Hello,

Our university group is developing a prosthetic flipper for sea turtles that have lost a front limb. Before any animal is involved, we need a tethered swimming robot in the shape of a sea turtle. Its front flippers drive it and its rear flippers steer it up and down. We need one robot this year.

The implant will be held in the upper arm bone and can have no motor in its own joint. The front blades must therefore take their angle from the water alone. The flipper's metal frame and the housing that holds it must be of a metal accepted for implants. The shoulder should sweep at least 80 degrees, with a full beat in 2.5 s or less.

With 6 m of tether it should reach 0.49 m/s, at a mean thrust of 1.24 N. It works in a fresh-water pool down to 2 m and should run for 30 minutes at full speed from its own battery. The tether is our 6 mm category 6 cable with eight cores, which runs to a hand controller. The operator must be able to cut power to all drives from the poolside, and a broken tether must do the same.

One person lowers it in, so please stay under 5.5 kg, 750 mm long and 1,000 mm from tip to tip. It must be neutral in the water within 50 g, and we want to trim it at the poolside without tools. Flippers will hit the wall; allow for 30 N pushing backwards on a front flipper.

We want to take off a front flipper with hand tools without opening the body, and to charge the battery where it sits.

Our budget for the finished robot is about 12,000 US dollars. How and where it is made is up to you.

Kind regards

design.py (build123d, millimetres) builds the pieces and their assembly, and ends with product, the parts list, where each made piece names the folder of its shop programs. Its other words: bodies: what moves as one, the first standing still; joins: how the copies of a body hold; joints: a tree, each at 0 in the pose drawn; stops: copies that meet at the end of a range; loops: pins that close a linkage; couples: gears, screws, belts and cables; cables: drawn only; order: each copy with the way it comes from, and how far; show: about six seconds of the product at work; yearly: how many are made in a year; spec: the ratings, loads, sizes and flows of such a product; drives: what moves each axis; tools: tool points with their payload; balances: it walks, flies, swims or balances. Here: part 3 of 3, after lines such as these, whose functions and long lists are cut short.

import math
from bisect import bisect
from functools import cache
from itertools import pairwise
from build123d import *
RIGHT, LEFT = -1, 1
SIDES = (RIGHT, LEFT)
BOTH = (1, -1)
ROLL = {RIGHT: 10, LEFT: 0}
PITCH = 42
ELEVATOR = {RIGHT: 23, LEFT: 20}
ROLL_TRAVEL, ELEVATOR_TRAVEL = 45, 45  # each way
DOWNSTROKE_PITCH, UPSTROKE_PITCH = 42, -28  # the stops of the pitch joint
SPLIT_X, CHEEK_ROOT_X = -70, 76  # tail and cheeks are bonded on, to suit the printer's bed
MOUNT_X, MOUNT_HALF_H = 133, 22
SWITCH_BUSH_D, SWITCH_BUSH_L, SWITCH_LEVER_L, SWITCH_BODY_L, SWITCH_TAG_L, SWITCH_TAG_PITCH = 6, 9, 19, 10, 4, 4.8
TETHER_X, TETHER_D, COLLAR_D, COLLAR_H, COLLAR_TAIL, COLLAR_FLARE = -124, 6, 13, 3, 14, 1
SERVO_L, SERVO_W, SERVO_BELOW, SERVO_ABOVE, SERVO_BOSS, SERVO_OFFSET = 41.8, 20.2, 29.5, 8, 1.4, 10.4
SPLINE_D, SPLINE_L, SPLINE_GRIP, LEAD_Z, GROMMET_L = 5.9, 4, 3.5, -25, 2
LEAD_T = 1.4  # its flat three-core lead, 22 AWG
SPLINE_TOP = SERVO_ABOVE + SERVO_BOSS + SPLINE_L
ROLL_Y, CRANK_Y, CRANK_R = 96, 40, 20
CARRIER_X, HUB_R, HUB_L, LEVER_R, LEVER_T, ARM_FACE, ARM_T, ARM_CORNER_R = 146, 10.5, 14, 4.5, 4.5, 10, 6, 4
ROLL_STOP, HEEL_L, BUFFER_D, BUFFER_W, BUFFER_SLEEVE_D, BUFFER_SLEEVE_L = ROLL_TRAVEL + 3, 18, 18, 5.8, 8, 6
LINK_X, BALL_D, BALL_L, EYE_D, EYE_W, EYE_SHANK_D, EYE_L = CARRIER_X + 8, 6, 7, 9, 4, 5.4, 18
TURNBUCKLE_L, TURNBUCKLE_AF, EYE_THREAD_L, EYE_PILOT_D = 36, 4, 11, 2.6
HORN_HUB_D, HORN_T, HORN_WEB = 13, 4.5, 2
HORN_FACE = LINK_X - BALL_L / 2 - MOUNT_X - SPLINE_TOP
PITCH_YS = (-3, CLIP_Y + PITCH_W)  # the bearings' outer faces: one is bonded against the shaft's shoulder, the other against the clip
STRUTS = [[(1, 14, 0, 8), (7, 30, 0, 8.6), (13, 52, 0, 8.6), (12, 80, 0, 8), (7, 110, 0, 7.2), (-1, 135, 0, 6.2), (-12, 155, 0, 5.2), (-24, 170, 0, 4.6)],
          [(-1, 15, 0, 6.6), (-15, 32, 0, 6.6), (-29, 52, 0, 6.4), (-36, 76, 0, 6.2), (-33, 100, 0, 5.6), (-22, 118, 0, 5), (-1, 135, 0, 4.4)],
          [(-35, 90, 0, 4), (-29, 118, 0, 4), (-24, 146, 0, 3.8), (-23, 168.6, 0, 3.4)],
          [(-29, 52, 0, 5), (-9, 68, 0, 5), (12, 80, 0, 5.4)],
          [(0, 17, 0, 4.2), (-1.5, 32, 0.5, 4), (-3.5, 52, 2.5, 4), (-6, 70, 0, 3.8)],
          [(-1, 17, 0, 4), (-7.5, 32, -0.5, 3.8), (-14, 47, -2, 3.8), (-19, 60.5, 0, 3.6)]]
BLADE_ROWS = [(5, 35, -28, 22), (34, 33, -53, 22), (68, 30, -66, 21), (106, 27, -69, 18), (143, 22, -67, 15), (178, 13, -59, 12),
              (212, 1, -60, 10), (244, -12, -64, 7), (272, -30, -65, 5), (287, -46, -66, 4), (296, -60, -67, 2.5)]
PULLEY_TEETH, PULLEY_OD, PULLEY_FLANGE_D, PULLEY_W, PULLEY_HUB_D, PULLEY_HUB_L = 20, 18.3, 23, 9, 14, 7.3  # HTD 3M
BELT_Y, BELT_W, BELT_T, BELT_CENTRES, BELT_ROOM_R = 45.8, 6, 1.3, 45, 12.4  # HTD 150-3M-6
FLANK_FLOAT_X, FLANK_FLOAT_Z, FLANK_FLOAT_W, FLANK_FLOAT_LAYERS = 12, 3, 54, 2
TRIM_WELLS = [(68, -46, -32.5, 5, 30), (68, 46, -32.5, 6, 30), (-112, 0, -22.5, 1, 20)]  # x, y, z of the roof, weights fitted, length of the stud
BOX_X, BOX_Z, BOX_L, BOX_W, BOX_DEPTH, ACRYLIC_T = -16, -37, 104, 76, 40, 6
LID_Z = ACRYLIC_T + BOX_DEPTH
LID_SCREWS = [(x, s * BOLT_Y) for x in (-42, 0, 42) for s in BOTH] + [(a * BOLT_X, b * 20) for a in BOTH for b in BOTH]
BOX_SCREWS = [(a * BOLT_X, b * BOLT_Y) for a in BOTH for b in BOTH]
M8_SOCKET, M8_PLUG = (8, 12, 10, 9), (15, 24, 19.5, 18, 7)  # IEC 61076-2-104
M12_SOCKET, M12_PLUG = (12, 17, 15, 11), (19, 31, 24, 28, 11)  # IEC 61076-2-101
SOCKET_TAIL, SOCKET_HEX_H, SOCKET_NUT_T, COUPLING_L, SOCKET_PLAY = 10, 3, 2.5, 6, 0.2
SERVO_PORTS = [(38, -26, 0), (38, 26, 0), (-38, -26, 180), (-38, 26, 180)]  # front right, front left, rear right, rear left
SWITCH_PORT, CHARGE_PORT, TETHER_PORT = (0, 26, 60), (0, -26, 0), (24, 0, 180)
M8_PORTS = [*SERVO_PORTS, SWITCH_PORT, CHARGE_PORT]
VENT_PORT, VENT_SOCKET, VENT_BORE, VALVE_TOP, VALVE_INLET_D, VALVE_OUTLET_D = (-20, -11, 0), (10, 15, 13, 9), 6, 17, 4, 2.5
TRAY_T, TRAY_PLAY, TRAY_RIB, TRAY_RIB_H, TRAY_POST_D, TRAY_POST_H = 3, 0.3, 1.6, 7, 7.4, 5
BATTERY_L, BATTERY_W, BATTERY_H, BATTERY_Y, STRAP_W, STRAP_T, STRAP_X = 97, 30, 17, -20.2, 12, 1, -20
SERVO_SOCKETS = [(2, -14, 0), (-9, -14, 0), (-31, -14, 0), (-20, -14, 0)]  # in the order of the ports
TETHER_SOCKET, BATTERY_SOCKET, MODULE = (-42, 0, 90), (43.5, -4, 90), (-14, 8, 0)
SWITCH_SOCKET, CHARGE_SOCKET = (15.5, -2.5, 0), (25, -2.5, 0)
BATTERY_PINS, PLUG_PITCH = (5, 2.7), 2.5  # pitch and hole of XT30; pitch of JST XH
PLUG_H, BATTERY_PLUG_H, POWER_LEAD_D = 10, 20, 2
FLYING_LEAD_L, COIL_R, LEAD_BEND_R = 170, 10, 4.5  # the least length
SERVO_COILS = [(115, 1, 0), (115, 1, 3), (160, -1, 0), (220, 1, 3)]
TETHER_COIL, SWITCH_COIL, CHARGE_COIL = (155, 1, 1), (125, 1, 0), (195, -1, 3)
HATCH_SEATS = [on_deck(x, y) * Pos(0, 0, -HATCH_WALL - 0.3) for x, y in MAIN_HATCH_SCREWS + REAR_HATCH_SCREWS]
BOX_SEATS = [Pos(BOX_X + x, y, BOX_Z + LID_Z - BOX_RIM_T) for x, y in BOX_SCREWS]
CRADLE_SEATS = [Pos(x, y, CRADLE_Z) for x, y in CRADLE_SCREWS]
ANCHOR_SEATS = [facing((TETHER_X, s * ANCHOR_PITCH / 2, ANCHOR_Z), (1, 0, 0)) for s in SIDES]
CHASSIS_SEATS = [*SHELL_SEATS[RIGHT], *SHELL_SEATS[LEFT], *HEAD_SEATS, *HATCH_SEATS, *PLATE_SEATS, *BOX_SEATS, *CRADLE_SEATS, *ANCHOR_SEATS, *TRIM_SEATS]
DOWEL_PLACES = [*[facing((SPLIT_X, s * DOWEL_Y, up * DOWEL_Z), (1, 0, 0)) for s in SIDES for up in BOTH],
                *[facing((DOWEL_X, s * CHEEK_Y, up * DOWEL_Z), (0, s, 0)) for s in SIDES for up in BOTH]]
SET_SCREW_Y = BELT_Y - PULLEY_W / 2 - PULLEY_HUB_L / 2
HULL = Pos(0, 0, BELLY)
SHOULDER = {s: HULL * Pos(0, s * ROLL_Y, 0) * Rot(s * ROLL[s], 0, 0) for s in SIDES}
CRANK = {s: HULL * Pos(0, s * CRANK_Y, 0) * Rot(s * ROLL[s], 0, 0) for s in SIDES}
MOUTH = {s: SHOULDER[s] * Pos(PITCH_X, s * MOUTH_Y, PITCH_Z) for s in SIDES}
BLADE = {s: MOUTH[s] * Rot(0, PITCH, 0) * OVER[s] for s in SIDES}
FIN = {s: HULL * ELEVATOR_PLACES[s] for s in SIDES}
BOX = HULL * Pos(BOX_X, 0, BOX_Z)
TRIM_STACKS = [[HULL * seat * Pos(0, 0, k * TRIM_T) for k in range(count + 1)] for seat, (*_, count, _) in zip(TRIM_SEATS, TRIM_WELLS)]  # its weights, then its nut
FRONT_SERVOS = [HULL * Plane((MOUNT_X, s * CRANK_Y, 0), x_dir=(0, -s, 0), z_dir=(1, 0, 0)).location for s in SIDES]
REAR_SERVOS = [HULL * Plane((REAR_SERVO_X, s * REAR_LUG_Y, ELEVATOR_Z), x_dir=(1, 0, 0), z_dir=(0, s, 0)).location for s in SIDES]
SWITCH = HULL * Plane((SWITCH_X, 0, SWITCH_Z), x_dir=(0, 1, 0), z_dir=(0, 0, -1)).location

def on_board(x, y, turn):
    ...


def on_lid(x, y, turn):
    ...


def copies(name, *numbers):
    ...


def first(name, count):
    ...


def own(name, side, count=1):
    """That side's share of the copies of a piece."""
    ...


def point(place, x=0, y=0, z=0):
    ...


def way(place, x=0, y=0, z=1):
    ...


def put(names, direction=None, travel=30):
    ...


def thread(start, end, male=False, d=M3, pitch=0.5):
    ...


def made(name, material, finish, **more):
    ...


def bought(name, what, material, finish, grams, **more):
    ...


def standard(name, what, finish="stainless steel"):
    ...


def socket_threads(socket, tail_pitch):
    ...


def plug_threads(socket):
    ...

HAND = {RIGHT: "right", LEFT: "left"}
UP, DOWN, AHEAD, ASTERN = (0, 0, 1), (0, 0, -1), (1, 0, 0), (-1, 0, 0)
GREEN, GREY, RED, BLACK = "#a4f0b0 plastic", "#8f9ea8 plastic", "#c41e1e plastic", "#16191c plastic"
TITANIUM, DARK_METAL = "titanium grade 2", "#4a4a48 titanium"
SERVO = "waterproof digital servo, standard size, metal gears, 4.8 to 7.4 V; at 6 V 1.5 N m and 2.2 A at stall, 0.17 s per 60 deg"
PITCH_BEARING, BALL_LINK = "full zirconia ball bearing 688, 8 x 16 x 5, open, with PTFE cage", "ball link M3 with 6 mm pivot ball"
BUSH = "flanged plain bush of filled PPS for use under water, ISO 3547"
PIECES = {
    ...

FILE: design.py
    **made("Side shell", "PLA", GREY), **made("Head cover", "PLA", RED), **made("Main hatch", "PLA", GREY), **made("Rear hatch", "PLA", GREY),
    **made("Tether clamp", "PLA", GREEN), **made("Stem socket", "PLA", GREEN), **made("Servo cradle", "PLA", GREEN), **made("Electronics tray", "PLA", GREY),
    **made("Rear flipper right", "PLA", BLACK), **made("Rear flipper left", "PLA", BLACK),
    **made("Adaptor plate", "aluminium 6061-T6", "anodised aluminium"),
    **made("Roll pin", "stainless steel 316 cold-drawn", "stainless steel"),  # certified yield of at least 300 MPa
    **made("Shoulder carrier right", "aluminium 6061-T6", "anodised aluminium"), **made("Shoulder carrier left", "aluminium 6061-T6", "anodised aluminium"),
    **made("Bearing housing right", TITANIUM, DARK_METAL), **made("Bearing housing left", TITANIUM, DARK_METAL),
    **made("Bearing clamp right", TITANIUM, DARK_METAL), **made("Bearing clamp left", TITANIUM, DARK_METAL), **made("Flipper skeleton", TITANIUM, DARK_METAL),
    **made("Flipper blade", "rubber", "#5c1c34 rubber"),
    **made("Bearing bushing", "TPU", "#8fdc28 plastic"), **made("Roll buffer", "TPU", BLACK),
    **made("Rear shaft", "stainless steel 316", "stainless steel"),
    **made("Dry box", "acrylic", "clear"), **made("Box lid", "acrylic", "clear"),
    **made("Deck float", "foam", "white foam"), **made("Flank float", "foam", "white foam"), **made("Edge float", "foam", "white foam"),  # rigid and closed-cell
    **made("Trim weight", "stainless steel 316", "stainless steel"),
    **made("Control board", "FR4", "green plastic"),

    **bought("Servo case", SERVO, "PA6", "black plastic", 63.6),
    **bought("Servo output", SERVO, "stainless steel 304", "stainless steel", 2.4, threads=[thread((0, 0, SPLINE_TOP), (0, 0, SPLINE_TOP - 6))]),
    **bought("Servo horn", "aluminium servo horn, 25 teeth, 20 mm", "aluminium 6061-T6", "anodised aluminium", 3, threads=[thread((0, CRANK_R, HORN_FACE), (0, CRANK_R, HORN_FACE - HORN_T))]),
    **bought("Link ball", BALL_LINK, "stainless steel 316", "stainless steel", 0.6),
    **bought("Link eye", BALL_LINK, "PA6", "black plastic", 0.5),
    **bought("Turnbuckle", "titanium turnbuckle M3 x 36, right- and left-hand", TITANIUM, "titanium", 1.3,
             threads=[thread((0, 0, s * 4), (0, 0, s * TURNBUCKLE_L / 2), True, pitch=-0.5) for s in BOTH]),  # it forms its own, locking thread in the eyes
    **bought("Roll bush", f"{BUSH}, 8 x 10 x 7.5", "PPS-GF40", "grey plastic", 0.5), **bought("Rear bush", f"{BUSH}, 6 x 8 x 8", "PPS-GF40", "grey plastic", 0.4),
    **bought("Stem sleeve", "plain spacer for M4, 7 x 4", "stainless steel 316", "stainless steel", 0.8),
    **bought("Buffer sleeve", "plain spacer for M5, 8 x 6", "stainless steel 316", "stainless steel", 1.4),

    **bought("Pitch bearing inner", PITCH_BEARING, "zirconia", "white ceramic", 1.1), **bought("Pitch bearing outer", PITCH_BEARING, "zirconia", "white ceramic", 2),
    **bought("Servo pulley", "timing pulley HTD 3M, 20 teeth, two flanges, 25-tooth spline", "aluminium 6061-T6", "anodised aluminium", 6),
    **bought("Shaft pulley", "timing pulley HTD 3M, 20 teeth, without flanges, 6 mm bore", "aluminium 6061-T6", "anodised aluminium", 7.3,
             threads=[thread((PULLEY_HUB_D / 2, 0, SET_SCREW_Y - BELT_Y), (3, 0, SET_SCREW_Y - BELT_Y))]),
    **bought("Belt", "polyurethane timing belt HTD 150-3M-6", "TPU", "black rubber", 2),
    **bought("Lid seal", "O-ring 117 x 2, EPDM 70 Shore A", "rubber EPDM", "black rubber", 1.4),
    **bought("Nose float", "two-part polyurethane foaming resin, closed-cell, for buoyancy", "foam", "white foam", 10),
    # Each socket comes with its sealing ring and flying leads. Servo, switch and charge ports differ in their poles, so that no plug fits another kind.
    **bought("Servo socket", "panel socket M8, 3 poles, 4 A, IP68", "stainless steel 316", "stainless steel", 5, threads=socket_threads(M8_SOCKET, 0.5)),
    **bought("Switch socket", "panel socket M8, 5 poles, B-coded, 3 A, IP68", "stainless steel 316", "stainless steel", 5, threads=socket_threads(M8_SOCKET, 0.5)),
    **bought("Charge socket", "panel socket M8, 4 poles, 4 A, IP68", "stainless steel 316", "stainless steel", 5, threads=socket_threads(M8_SOCKET, 0.5)),
    **bought("Tether socket", "panel socket M12, 8 poles, 2 A, IP68", "stainless steel 316", "stainless steel", 14, threads=socket_threads(M12_SOCKET, 1)),
    **bought("Socket nut", "panel nut M8 x 0.5", "stainless steel 316", "stainless steel", 1.5, threads=[thread((0, 0, 0), (0, 0, SOCKET_NUT_T), False, M8_SOCKET[0], 0.5)]),
    **bought("Tether socket nut", "panel nut M12 x 1", "stainless steel 316", "stainless steel", 2.7, threads=[thread((0, 0, 0), (0, 0, SOCKET_NUT_T), False, M12_SOCKET[0], 1)]),
    # The plugs' back shells are filled with epoxy, which seals on a flat lead too.
    **bought("Servo plug", "angled plug M8, 3 poles, 4 A, IP68, for potting", "PA6", "black plastic", 5, threads=plug_threads(M8_SOCKET)),
    **bought("Switch plug", "angled plug M8, 5 poles, B-coded, 3 A, IP68, for potting", "PA6", "black plastic", 5, threads=plug_threads(M8_SOCKET)),
    **bought("Tether plug", "angled plug M12, 8 poles, 2 A, IP68, for potting", "PA6", "black plastic", 16, threads=plug_threads(M12_SOCKET)),
    **bought("Charge cap", "screw cap for socket M8, with sealing ring, IP68", "PA6", "black plastic", 1, threads=plug_threads(M8_SOCKET)),
    **bought("Vent socket", "vent bulkhead M10 x 1 for underwater housings, with sealing ring", "aluminium 6061-T6", "anodised aluminium", 3.4, threads=socket_threads(VENT_SOCKET, 1)),
    **bought("Relief valve", "screw-in pressure relief valve M10 x 1 for underwater housings, opens at 0.3 bar", "aluminium 6061-T6", "anodised aluminium", 3.8, threads=plug_threads(VENT_SOCKET)),
    **bought("Vent nut", "panel nut M10 x 1", "aluminium 6061-T6", "anodised aluminium", 0.8, threads=[thread((0, 0, 0), (0, 0, SOCKET_NUT_T), False, VENT_SOCKET[0], 1)]),
    **bought("Main switch", "sealed miniature toggle switch with potted leads, IP68, 5 A 28 V DC", "PA6", "blue plastic", 5, threads=[thread((0, 0, 1), (0, 0, SWITCH_BUSH_L), True, SWITCH_BUSH_D, 0.75)]),
    **bought("Switch nut", "sealing nut M6 x 0.75", "stainless steel 316", "stainless steel", 0.8, threads=[thread((0, 0, 0), (0, 0, 2.5), False, SWITCH_BUSH_D, 0.75)]),
    **bought("Battery", "LiFePO4 battery pack 6.6 V 1800 mAh 4C, with balancing protection board and its thermistor", "PVC", "blue plastic", 100),
    **bought("Battery strap", "self-adhesive hook-and-loop strap 12 mm", "fabric", "black fabric", 1.5, flexible=True),
    **bought("Controller module", "Arduino Nano microcontroller module", "FR4", "blue plastic", 7),
    **bought("Servo connector", "JST XH socket with plug, 3 poles, 3 A", "PA6", "white plastic", 0.6),
    **bought("Tether connector", "JST XH socket with plug, 8 poles", "PA6", "white plastic", 1.5),
    **bought("Battery connector", "XT30 socket with plug, 15 A", "PA6", "yellow plastic", 2),
    **bought("Switch connector", "JST XH socket with plug, 2 poles, 3 A", "PA6", "white plastic", 0.5),
    **bought("Charge connector", "JST XH socket with plug, 2 poles, 3 A", "PA6", "red plastic", 0.5),
    **standard("Chassis dowel", "ISO2338 3x16"), **standard("Chassis insert", "INSERT M3x5", "brass"), **standard("Tray insert", "INSERT M3x5", "brass"),
    **standard("Shell screw", "ISO4762 M3x10"), **standard("Head screw", "ISO4762 M3x10"), **standard("Hatch screw", "ISO10642 M3x8"),
    **standard("Tether screw", "ISO7380 M3x10"), **standard("Plate screw", "ISO7380 M3x10"), **standard("Front servo screw", "ISO7380 M3x6"),
    **standard("Spline screw", "ISO7380 M3x6"), **standard("Link screw", "ISO7380 M3x12"), **standard("Stem screw", "ISO4762 M4x16"),
    **standard("Clamp screw", "ISO7380 M3x20", "titanium"), **standard("Clamp nut", "ISO10511 M3", "titanium"), **standard("Shaft clip", "DIN6799 6"),
    **standard("Cradle washer", "ISO7089 M3"), **standard("Cradle screw", "ISO4762 M3x10"), **standard("Rear servo screw", "TAPPING 2.9x9.5"),
    **standard("Set screw", "ISO4026 M3x4"), **standard("Flipper screw", "ISO7380 M3x10"), **standard("Lid screw", "ISO4762 M3x30"),
    **standard("Lid washer", "ISO7089 M3"), **standard("Lid wave washer", "DIN137 M3"), **standard("Rim washer", "ISO7089 M3"), **standard("Lid nut", "ISO4032 M3"),
    **standard("Box screw", "ISO4762 M3x30"), **standard("Board screw", "ISO7380 M3x6"),
    **standard("Front trim stud", "ROD M3x30"), **standard("Rear trim stud", "ROD M3x20"), **standard("Trim nut", "DIN466 M3"),
    **standard("Link washer", "ISO7089 M3"), **standard("Pin washer", "ISO7089 M5"), **standard("Pin screw", "ISO7380 M5x8"),
    **standard("Buffer washer", "ISO7089 M5"), **standard("Buffer screw", "ISO7380 M5x16"),
}

BODIES, JOINTS, LOOPS, COUPLES, STOPS, DRIVES, JOINS = {"hull": ["Chassis body-1"]}, [], [], [], [], [], []
SERVO_RATING = {"rated": 0.5, "peak": 1.5, "speed": 350, "brake": False}  # rated: a third of the stall torque, which a sealed servo bears without pause
for s in SIDES:
    hand, n = HAND[s], 1 if s == RIGHT else 2
    crank_stud, lever_stud = zip(own("Link ball", s, 2), own("Link washer", s, 2), own("Link screw", s, 2))
    housing, carrier = f"Bearing housing {hand}-1", f"Shoulder carrier {hand}-1"
    BODIES[f"{hand} shoulder"] = [carrier, housing, f"Bearing clamp {hand}-1", f"Stem socket-{n}", *lever_stud, *own("Roll bush", s, 2), *own("Stem sleeve", s, 2), *own("Stem screw", s, 2),
                                  *own("Clamp screw", s, 4), *own("Clamp nut", s, 4), *own("Bearing bushing", s, 2), *own("Pitch bearing outer", s, 2)]
    BODIES[f"{hand} blade"] = [f"Flipper skeleton-{n}", f"Flipper blade-{n}", f"Shaft clip-{n}", *own("Pitch bearing inner", s, 2)]
    BODIES[f"{hand} crank"] = [f"Servo output-{n}", f"Servo horn-{n}", f"Spline screw-{n}", *crank_stud]
    BODIES[f"{hand} link"] = [f"Turnbuckle-{n}", *own("Link eye", s, 2)]
    BODIES[f"{hand} rear flipper"] = [f"Rear flipper {hand}-1", f"Rear shaft-{n}", f"Flipper screw-{n}", f"Shaft pulley-{n}", f"Set screw-{n}"]
    BODIES[f"{hand} rear pulley"] = [f"Servo output-{n + 2}", f"Servo pulley-{n}", f"Spline screw-{n + 2}"]
    JOINTS += [
        {"name": f"{hand} roll", "type": "hinge", "on": "hull", "moves": f"{hand} shoulder", "at": point(SHOULDER[s], CARRIER_X + HUB_L / 2), "axis": [s, 0, 0],
         "range": [-ROLL_STOP - ROLL[s], ROLL_STOP - ROLL[s]]},
        {"name": f"{hand} pitch", "type": "hinge", "on": f"{hand} shoulder", "moves": f"{hand} blade", "at": point(MOUTH[s], y=s * sum(PITCH_YS) / 2), "axis": way(MOUTH[s], 0, 1, 0),
         "range": [UPSTROKE_PITCH - PITCH, DOWNSTROKE_PITCH - PITCH], "holds_by": "load"},
        {"name": f"{hand} horn", "type": "hinge", "on": "hull", "moves": f"{hand} crank", "at": point(CRANK[s], MOUNT_X + SERVO_ABOVE / 2), "axis": [s, 0, 0]},
        {"name": f"{hand} link pin", "type": "hinge", "on": f"{hand} crank", "moves": f"{hand} link", "at": point(CRANK[s], LINK_X, 0, CRANK_R), "axis": [s, 0, 0]},
        {"name": f"{hand} elevator", "type": "hinge", "on": "hull", "moves": f"{hand} rear flipper", "at": point(FIN[s], y=-s * 20), "axis": [0, 1, 0],
         "range": [-ELEVATOR_TRAVEL - ELEVATOR[s], ELEVATOR_TRAVEL - ELEVATOR[s]]},
        {"name": f"{hand} rear servo", "type": "hinge", "on": "hull", "moves": f"{hand} rear pulley", "at": point(REAR_SERVOS[n - 1], z=SERVO_ABOVE / 2), "axis": [0, 1, 0]}]
    LOOPS.append({"between": [f"{hand} link", f"{hand} shoulder"], "at": point(SHOULDER[s], LINK_X, 0, CRANK_R), "axis": [1, 0, 0]})
    COUPLES.append({"follows": f"{hand} rear servo", "drive": f"{hand} elevator", "between": [f"Servo pulley-{n}", f"Shaft pulley-{n}"], "belt": f"Belt-{n}"})
    STOPS += [{"joint": f"{hand} pitch", "at": DOWNSTROKE_PITCH - PITCH, "between": [f"Flipper skeleton-{n}", housing]},
              {"joint": f"{hand} pitch", "at": UPSTROKE_PITCH - PITCH, "between": [f"Flipper skeleton-{n}", f"Bearing clamp {hand}-1"]},
              *[{"joint": f"{hand} roll", "at": up * ROLL_STOP - ROLL[s], "between": [carrier, f"Roll buffer-{n}"]} for up in BOTH]]
    DRIVES += [{"joint": f"{hand} roll", "by": [f"Servo case-{n}", f"Servo output-{n}"], **SERVO_RATING},
               {"joint": f"{hand} elevator", "by": [f"Servo case-{n + 2}", f"Servo output-{n + 2}"], **SERVO_RATING}]
    JOINS += [[f"Flipper blade-{n}", f"Flipper skeleton-{n}", "overmould"], [f"Shaft clip-{n}", f"Flipper skeleton-{n}", "snap"], [f"Roll pin-{n}", "Adaptor plate-1", "press"],
              *[[bush, carrier, "press"] for bush in own("Roll bush", s, 2)],
              *[[bearing, f"Flipper skeleton-{n}", "glue"] for bearing in own("Pitch bearing inner", s, 2)]]  # retaining compound

BOARD_PARTS = ["Controller module-1", *first("Servo connector", 4), "Tether connector-1", "Battery connector-1", "Switch connector-1", "Charge connector-1"]
SOCKETS = [*first("Servo socket", 4), "Switch socket-1", "Charge socket-1", "Tether socket-1"]
OUTER_FLOATS = {s: own("Flank float", s, FLANK_FLOAT_LAYERS + 1)[:-1] + own("Edge float", s) for s in SIDES}
INNER_FLOATS = {s: own("Flank float", s, FLANK_FLOAT_LAYERS + 1)[-1] for s in SIDES}
JOINS += [*[[name, "Chassis body-1", "glue"] for name in ("Chassis tail-1", *first("Chassis cheek", 2), *first("Chassis dowel", len(DOWEL_PLACES)), *first("Deck float", 2), *INNER_FLOATS.values())],
          ["Nose float-1", "Head cover-1", "glue"],
          *[[layer, under, "glue"] for s in SIDES for under, layer in pairwise(["Chassis body-1", *OUTER_FLOATS[s]])],
          # All inserts are knurled and melted in, not pressed cold
          *[[insert, "Chassis tail-1" if seat.position.X < SPLIT_X else "Chassis body-1", "press"]
            for insert, seat in zip(first("Chassis insert", len(CHASSIS_SEATS)), CHASSIS_SEATS)],
          *[[bush, "Chassis tail-1", "press"] for bush in first("Rear bush", 4)],
          ["Electronics tray-1", "Dry box-1", "glue"],  # solvent-free epoxy
          ["Battery strap-1", "Electronics tray-1", "glue"], ["Battery strap-1", "Battery-1", "tie"],  # hook and loop
          *[[insert, "Electronics tray-1", "press"] for insert in first("Tray insert", 4)],
          *[[part, "Control board-1", "solder"] for part in BOARD_PARTS]]


def insert_steps():
    """The chassis's inserts are melted in along their own axes; those of the tether clamp are reached through the main hatch."""
    names = first("Chassis insert", len(CHASSIS_SEATS))
    return [{"put": [name], "path": [[40, 0, 0], [0, 0, 60]]} if seat in ANCHOR_SEATS else put([name], way(seat), 120 if seat in BOX_SEATS + CRADLE_SEATS else 50)
            for name, seat in zip(names, CHASSIS_SEATS)]


def rear_flipper_steps(s):
    hand, n = HAND[s], 1 if s == RIGHT else 2
    inner_bush, outer_bush = own("Rear bush", s, 2)
    return [{"put": [inner_bush], "path": [[0, -s * 22, 0], [40, 0, 0], [0, 0, 60]]}, put([outer_bush], (0, s, 0)),
            {"put": [f"Shaft pulley-{n}"], "path": [[0, -s * 10, 0], [42, 0, 0], [0, 0, 60]]},
            {"group": f"{hand} rear flipper", "steps": [put([f"Rear flipper {hand}-1"]), put([f"Rear shaft-{n}"], (0, -s, 0)), put([f"Flipper screw-{n}"], way(FIN[s], z=-1), 20)]},
            put([f"@{hand} rear flipper"], (0, s, 0), 80), put([f"Set screw-{n}"], way(FIN[s], z=-1), 40)]


def front_flipper_steps(s):
    hand, n = HAND[s], 1 if s == RIGHT else 2
    inward, outward, up, down = way(MOUTH[s], 0, -s, 0), way(MOUTH[s], 0, s, 0), way(MOUTH[s]), way(MOUTH[s], z=-1)
    pitch_bearings = list(zip(own("Pitch bearing inner", s, 2), own("Pitch bearing outer", s, 2), own("Bearing bushing", s, 2)))
    rear_bush, front_bush = own("Roll bush", s, 2)
    return [{"group": f"{hand} blade", "steps": [put([f"Flipper skeleton-{n}"]), {"put": [f"Flipper blade-{n}"], "in_place": "poured"},
                                                 *[step for inner, outer, sleeve in pitch_bearings for step in (put([inner, outer], inward, 40), put([sleeve], inward, 40))],
                                                 put([f"Shaft clip-{n}"], way(BLADE[s], -1, 0, 0), 20)]},
            {"group": f"{hand} flipper", "steps": [put([f"Bearing housing {hand}-1"]), put(own("Clamp nut", s, 4), down, 15), put([f"@{hand} blade"], up, 40),
                                                   put([f"Bearing clamp {hand}-1"], up, 40), put(own("Clamp screw", s, 4), up, 40)]},
            {"group": f"{hand} shoulder", "steps": [put([f"Shoulder carrier {hand}-1"]), put([rear_bush], ASTERN), put([front_bush], AHEAD),
                                                    put([f"Stem socket-{n}"], AHEAD), put(own("Stem sleeve", s, 2), AHEAD), put([f"@{hand} flipper"], AHEAD, 120),
                                                    put(own("Stem screw", s, 2), ASTERN)]},
            {"put": [f"@{hand} shoulder"], "path": [[18, 0, 0], [0, s * 80, 0]]}, put([f"Pin washer-{n}"], AHEAD, 60), put([f"Pin screw-{n}"], AHEAD, 60),
            # The outer ball link is screwed onto the turnbuckle through the shoulder opening.
            {"put": [own("Link eye", s, 2)[1], own("Link ball", s, 2)[1]], "path": [[0, s * 20, 0], [0, 0, 80]]},
            put(own("Link washer", s, 2)[1:], AHEAD, 60), put(own("Link screw", s, 2)[1:], AHEAD, 60)]


def linkage_steps(s):
    hand, n = HAND[s], 1 if s == RIGHT else 2
    crank_end = [own("Link eye", s, 2)[0], own("Link ball", s, 2)[0]]
    return [put([f"Servo case-{n}", f"Servo output-{n}"], ASTERN, 40), put(own("Front servo screw", s, 4), ASTERN, 45),
            *[put(own(name, s), AHEAD) for name in ("Buffer sleeve", "Roll buffer", "Buffer washer", "Buffer screw")],
            put([f"Servo horn-{n}"], AHEAD), put([f"Spline screw-{n}"], AHEAD),
            {"group": f"{hand} link", "steps": [put([f"Turnbuckle-{n}"]), put(crank_end, (0, -s, 0))]},
            put([f"@{hand} link"], AHEAD), put(own("Link washer", s, 2)[:1], AHEAD), put(own("Link screw", s, 2)[:1], AHEAD)]


def rear_servo_steps(s):
    n = 1 if s == RIGHT else 2
    return [put([f"Servo case-{n + 2}", f"Servo output-{n + 2}"], UP, 40), put(own("Rear servo screw", s, 4), (0, s, 0)),
            put([f"Servo pulley-{n}"], (0, s, 0)), put([f"Spline screw-{n + 2}"], (0, s, 0))]


ORDER = [
    put(["Chassis body-1"]), put(first("Chassis dowel", 4), ASTERN), put(["Chassis tail-1"], ASTERN),
    put(copies("Chassis dowel", 5, 6), (0, RIGHT, 0)), put(["Chassis cheek-1"], (0, RIGHT, 0)),
    put(copies("Chassis dowel", 7, 8), (0, LEFT, 0)), put(["Chassis cheek-2"], (0, LEFT, 0)), *insert_steps(),
    *rear_flipper_steps(RIGHT), *rear_flipper_steps(LEFT),
    {"group": "rear drive", "steps": [put(["Servo cradle-1"]), *rear_servo_steps(RIGHT), *rear_servo_steps(LEFT)]},
    {"put": ["@rear drive"], "path": [[0, 0, 0.5], [110, 0, 0], [0, 0, 90]]},
    # Through the rear hatch, each endless belt is looped over its shaft's inner end, slid outboard onto the plain pulley,
    # and lifted over the servo pulley's flange while the cradle is slid aft. It comes off the same way.
    {"put": first("Belt", 2), "in_place": "wound"},
    put(first("Cradle washer", 4), UP, 70), put(first("Cradle screw", 4), UP, 70),
    {"put": ["Tether clamp-1"], "path": [[1, 0, 0], [0, 0, -10], [40, 0, 0], [0, 0, 70]]}, {"put": first("Tether screw", 2), "path": [[40, 0, 0], [0, 0, 60]]},
    {"group": "front transmission", "steps": [put(["Adaptor plate-1"]), put(first("Roll pin", 2), ASTERN, 40), *linkage_steps(RIGHT), *linkage_steps(LEFT)]},
    put(["@front transmission"], AHEAD, 60), put(first("Plate screw", 4), AHEAD, 40),
    {"put": ["Main switch-1"], "path": [[0, 0, 25], [-50, 0, 0], [0, 0, 100]]}, put(["Switch nut-1"], DOWN),
    {"put": ["Deck float-1"], "path": [[-50, 0, 0], [0, 0, 60]]}, put(["Deck float-2"], UP, 50),
    *[{"put": [INNER_FLOATS[s]], "path": [[0, -s * 40, 0], [-20, 0, 0], [0, 0, 100]]} for s in SIDES],
    {"group": "board", "steps": [put(["Control board-1"]), put(BOARD_PARTS, UP)]},
    {"group": "tray", "steps": [put(["Electronics tray-1"]), put(first("Tray insert", 4), UP), put(["Battery-1"], UP), {"put": ["Battery strap-1"], "in_place": "tied"},
                                put(["@board"], UP), put(first("Board screw", 4), UP)]},
    # On the bench the box is wired with its lid beside it, shut, and leak-tested through its vent; in the hull it takes only four screws and six plugs.
    {"group": "lid", "steps": [put(["Box lid-1"]), put([*SOCKETS, "Vent socket-1"], UP), put([*first("Socket nut", len(M8_PORTS)), "Tether socket nut-1", "Vent nut-1"], DOWN),
                               put(["Charge cap-1", "Relief valve-1"], UP)]},
    {"group": "dry box", "steps": [put(["Dry box-1"]), put(["@tray"], UP, 60), put(["Lid seal-1"], UP), put(["@lid"], UP),
                                   *[put(first(name, len(LID_SCREWS + BOX_SCREWS)), UP) for name in ("Lid washer", "Lid wave washer")], put(first("Lid screw", len(LID_SCREWS)), UP, 40),
                                   put(first("Rim washer", len(LID_SCREWS)), DOWN, 40), put(first("Lid nut", len(LID_SCREWS)), DOWN, 40)]},
    put(["@dry box"], UP, 110), put(first("Box screw", 4), UP, 80), put([*first("Servo plug", 4), "Switch plug-1", "Tether plug-1"], UP, 60),
    {"group": "head", "steps": [put(["Head cover-1"]), {"put": ["Nose float-1"], "in_place": "poured"}]},
    put(["@head"], AHEAD, 90), put(first("Head screw", 6), AHEAD, 70),
    *front_flipper_steps(RIGHT), *front_flipper_steps(LEFT),
    *[put([layer], (0, s, 0), 70) for s in SIDES for layer in OUTER_FLOATS[s]],
    *[step for s in SIDES for step in (put(own("Side shell", s), (0, s, 0), 70), put(own("Shell screw", s, 6), (0, s, 0), 70))],
    put(["Main hatch-1"], UP), put(["Rear hatch-1"], UP),
    *[put([name], way(seat)) for name, seat in zip(first("Hatch screw", len(HATCH_SEATS)), HATCH_SEATS)],
    put([*first("Front trim stud", 2), "Rear trim stud-1"], DOWN, 40),
    *[put([weight], DOWN, 40) for weight in first("Trim weight", sum(len(stack) - 1 for stack in TRIM_STACKS))], put(first("Trim nut", len(TRIM_WELLS)), DOWN, 40),
]


def cable(diameter, finish, *stations):
    """Stations: place, direction."""
    return {"d": diameter, "finish": finish, "through": [["hull", list(at), list(direction)] for at, direction in stations]}


def into_plug(port, plug=M8_PLUG, aside=0):
    """The station at which a lead enters its plug."""
    place = on_lid(*port)
    return point(place, plug[3], aside, plug[2]), way(place, -1, 0, 0)


def front_lead(s):
    n = 0 if s == RIGHT else 1
    start = point(FRONT_SERVOS[n], SERVO_OFFSET - SERVO_L / 2 - GROMMET_L, 0, LEAD_Z)
    return cable(LEAD_T, "black rubber", (start, (0, s, 0)), (point(HULL, start[0] - 10, start[1] + s * 7, 0), ASTERN), (point(HULL, 78, s * 48, -4), (-1, -s, 0)),
                 (point(HULL, 62, s * 30, 16), (-0.3, -s * 0.3, 1)), into_plug(SERVO_PORTS[n]))


def rear_lead(s):
    n = 0 if s == RIGHT else 1
    start = point(REAR_SERVOS[n], SERVO_OFFSET - SERVO_L / 2 - GROMMET_L, 0, LEAD_Z)
    return cable(LEAD_T, "black rubber", (start, ASTERN), (point(HULL, start[0] - 8, s * 8, 10.3), (0, s * 0.3, 1)), (point(HULL, start[0], s * 11, 17.5), AHEAD),
                 (point(HULL, -128, s * 12, 17), AHEAD), (point(HULL, -100, s * 28, 16), (1, s * 0.2, 0.4)), into_plug(SERVO_PORTS[n + 2]))


def switch_lead(pole):
    """It runs along the left side of the lid and down in front of the box."""
    tag, aside = SWITCH * Pos(pole * SWITCH_TAG_PITCH / 2, 0, -SWITCH_BODY_L - SWITCH_TAG_L), pole * LEAD_T / 2
    return cable(LEAD_T, "red rubber", (point(tag), UP), (point(HULL, 63 + aside, 20 + aside, -4), (-0.2, 1, 0.4)), (point(HULL, 60 + aside, 44 + aside, 14), (-0.4, 0.4, 1)),
                 (point(HULL, 36, 52 + aside, 28), ASTERN), (point(HULL, 8, 53 + aside, 32), (-1, 0, 0.1)), into_plug(SWITCH_PORT, aside=aside))


def battery_lead(pole, finish):
    socket, x = on_board(*BATTERY_SOCKET) * Pos(pole * BATTERY_PINS[0] / 2, 0, BATTERY_PLUG_H), BATTERY_SOCKET[0] + 1.5 * pole
    return cable(POWER_LEAD_D, finish, (point(BOX, x, BATTERY_Y + 8, ACRYLIC_T + TRAY_T + BATTERY_H), UP), (point(BOX, x, 2, LID_Z - 4 + pole), (0, 1, 0)), (point(socket), DOWN))


def lead_bend(corner, before, after):
    """Stations round a square corner, from one direction into the other."""
    turns = [(math.sin(math.radians(angle)), math.cos(math.radians(angle))) for angle in (0, 30, 60, 90)]
    return [(corner + (before * (sin - 1) + after * (1 - cos)) * LEAD_BEND_R, before * cos + after * sin) for sin, cos in turns]


def flying_lead(port, socket, coil, finish, aside=0):
    """From the tail of a socket, round a coil that sinks as it winds, to its plug on the board."""
    heading, hand, lift = coil

    def toward(angle):
        return Vector(1, 0).rotate(Axis.Z, heading + hand * angle)

    tail, plug, down = Vector(point(on_lid(*port), z=-SOCKET_TAIL)), Vector(point(on_board(*socket), z=PLUG_H)), Vector(DOWN)
    centre = tail + (down + toward(0)) * LEAD_BEND_R + toward(90) * COIL_R
    dx, dy, dz = plug - centre
    run, sink = math.sqrt(dx ** 2 + dy ** 2 - COIL_R ** 2), -dz - LEAD_BEND_R - lift
    wound = (hand * (math.degrees(math.atan2(dy, dx)) - heading) + math.degrees(math.atan2(COIL_R, run))) % 360
    while math.radians(wound) * COIL_R + run + tail.Z - plug.Z < FLYING_LEAD_L:
        wound += 360
    turns = [(centre + toward(wound * k / 16 - 90) * (COIL_R + aside) + down * sink * k / 16, toward(wound * k / 16)) for k in range(1, 17)]
    start, end = tail + toward(-90) * aside, plug + toward(wound - 90) * aside
    stations = [*lead_bend(start + down * LEAD_BEND_R, down, toward(0)), *turns, *lead_bend(end - down * (LEAD_BEND_R + lift), toward(wound), down)]
    if lift:
        stations.append((end, down))
    return cable(LEAD_T, finish, *[(point(Pos(at)), point(Pos(along))) for at, along in stations])


# The tether is drawn up through its collar from inside, dry end first. Below its clamp it turns up again and runs over the lid to its plug.
TETHER_PATH = [((-508, 187), (1, -0.1)), ((-431, 165), (1, -0.7)), ((-354, 109), (1, -0.6)), ((-270, 86), (1, 0)), ((-184, 86), (1, -0.15)), ((-141, 68), (1, -0.9)),
               ((TETHER_X, 38), (0, -1)), ((TETHER_X, 19), (0, -1)), ((-106, 1), (1, 0)), ((-88.5, 15), (1, 3.7)), ((-68, 29.5), (1, 0.15))]

# Rails. The battery gives 6.6 V: 7.2 A for good, and twice that for seconds. A 5 A blade fuse guards it; cruising draws 2 A and full speed 3 A.
# Servo rail: from the fuse through a power MOSFET to the four servos. Each draws 2.4 A at stall, and copper, MOSFET and plugs bear all 9.7 A.
# Each servo has a resettable fuse of its own, which holds 1.1 A, passes the peaks of a stroke, and cuts a stalled servo off (it trips by 1.95 A).
# 5 V rail, 40 mA: through a 3 A fuse, the main switch and a low-dropout regulator, which holds down to 5.5 V, to the module and the hand controller.
# Stop: the MOSFET conducts only while the operator's run switch returns that 5 V up the tether. Stop, a parted tether or the main switch
# takes the supply off all four servos, whatever the module does.
# Each servo has its own driver and potentiometer; a flat three-core lead brings it supply, ground and pulses from pins D5, D6, D9 and D10.
# The tether's eight cores carry 5 V, ground, four stick signals (A0 to A3), the run switch (read at D2) and a battery lamp (D3), lit under 6 V.
# The battery is charged in place, at up to 1.8 A, through the capped socket under the main hatch and the 3 A fuse, with the relief valve out.
# Inside the pack, its own board balances the cells, reads the thermistor, and ends the charge when a cell is full or hot.
CABLES = [
    cable(TETHER_D, "black rubber", *[(point(HULL, x, 0, z), (dx, 0, dz)) for (x, z), (dx, dz) in TETHER_PATH], into_plug(TETHER_PORT, M12_PLUG)),
    *[front_lead(s) for s in SIDES], *[rear_lead(s) for s in SIDES], *[switch_lead(pole) for pole in BOTH],
    battery_lead(1, "black rubber"), battery_lead(-1, "red rubber"),
    *[flying_lead(port, socket, coil, "black rubber") for port, socket, coil in zip(SERVO_PORTS, SERVO_SOCKETS, SERVO_COILS)],
    flying_lead(TETHER_PORT, TETHER_SOCKET, TETHER_COIL, "grey rubber"),
    *[flying_lead(SWITCH_PORT, SWITCH_SOCKET, SWITCH_COIL, "red rubber", pole * PLUG_PITCH / 2) for pole in BOTH],
    *[flying_lead(CHARGE_PORT, CHARGE_SOCKET, CHARGE_COIL, finish, pole * PLUG_PITCH / 2) for pole, finish in zip(BOTH, ("red rubber", "black rubber"))],
]


def stroke(roll, pitch, elevator):
    """Both sides at one point of the beat."""
    return {f"{HAND[s]} {axis}": value for s in SIDES for axis, value in (("roll", roll - ROLL[s]), ("pitch", pitch - PITCH), ("elevator", elevator - ELEVATOR[s]))}


def beat(elevator):
    """The cruising beat: down in 1 s at up to 122 deg/s, up in 1.16 s at up to 100 deg/s, with 0.3 s to start and to stop, in which the blade turns over.

    It gives 0.9 N of mean thrust at 0.42 m/s. With the blade's inertia and the water that it carries along, each roll servo gives 0.4 N m RMS
    and 0.8 N m at most, seven tenths of what it has at that speed on a rail that has sagged to 6 V; the rest is left to steer with.
    Full stick is 15% faster, for a run at 0.49 m/s and 1.24 N: 0.5 N m RMS, and nine tenths of what the servo has.
    """
    steps = [(25, DOWNSTROKE_PITCH, elevator, 0.3), (-25, DOWNSTROKE_PITCH, elevator, 0.41), (-43, DOWNSTROKE_PITCH, elevator, 0.3),
             (-28, UPSTROKE_PITCH, elevator, 0.3), (28, UPSTROKE_PITCH, elevator, 0.56), (43, UPSTROKE_PITCH, elevator, 0.3)]
    return [{"move": stroke(*pose), "seconds": seconds, "steady": True} for *pose, seconds in steps]


product = {
    "name": "Tethered sea turtle robot", "yearly": 1, "balances": True,  # it swims
    "pieces": PIECES, "bodies": BODIES, "joins": JOINS, "joints": JOINTS, "loops": LOOPS, "couples": COUPLES, "stops": STOPS, "drives": DRIVES,
    "tools": [{"on": own("Flipper blade", s)[0], "at": point(BLADE[s], BLADE_ROWS[-1][1], BLADE_ROWS[-1][0]), "payload_kg": 0} for s in SIDES],
    "cables": CABLES, "order": ORDER,
    "show": [{"move": stroke(43, UPSTROKE_PITCH, 35), "seconds": 0.8}, *beat(35), *beat(-35), {"move": {name: 0 for name in stroke(0, 0, 0)}, "seconds": 0.9}],
    "spec": {"grams": 4100, "volts": 6.6,
             "loads": [*[{"joint": f"{HAND[s]} {axis}", "newton_metres": SERVO_RATING["peak"]} for s in SIDES for axis in ("roll", "elevator")],
                       # A flipper knocks against the pool's wall.
                       *[{"on": own("Flipper skeleton", s)[0], "newtons": 30, "way": list(ASTERN), "at": point(BLADE[s], *STRUTS[0][-1][:3])} for s in SIDES]]},
}
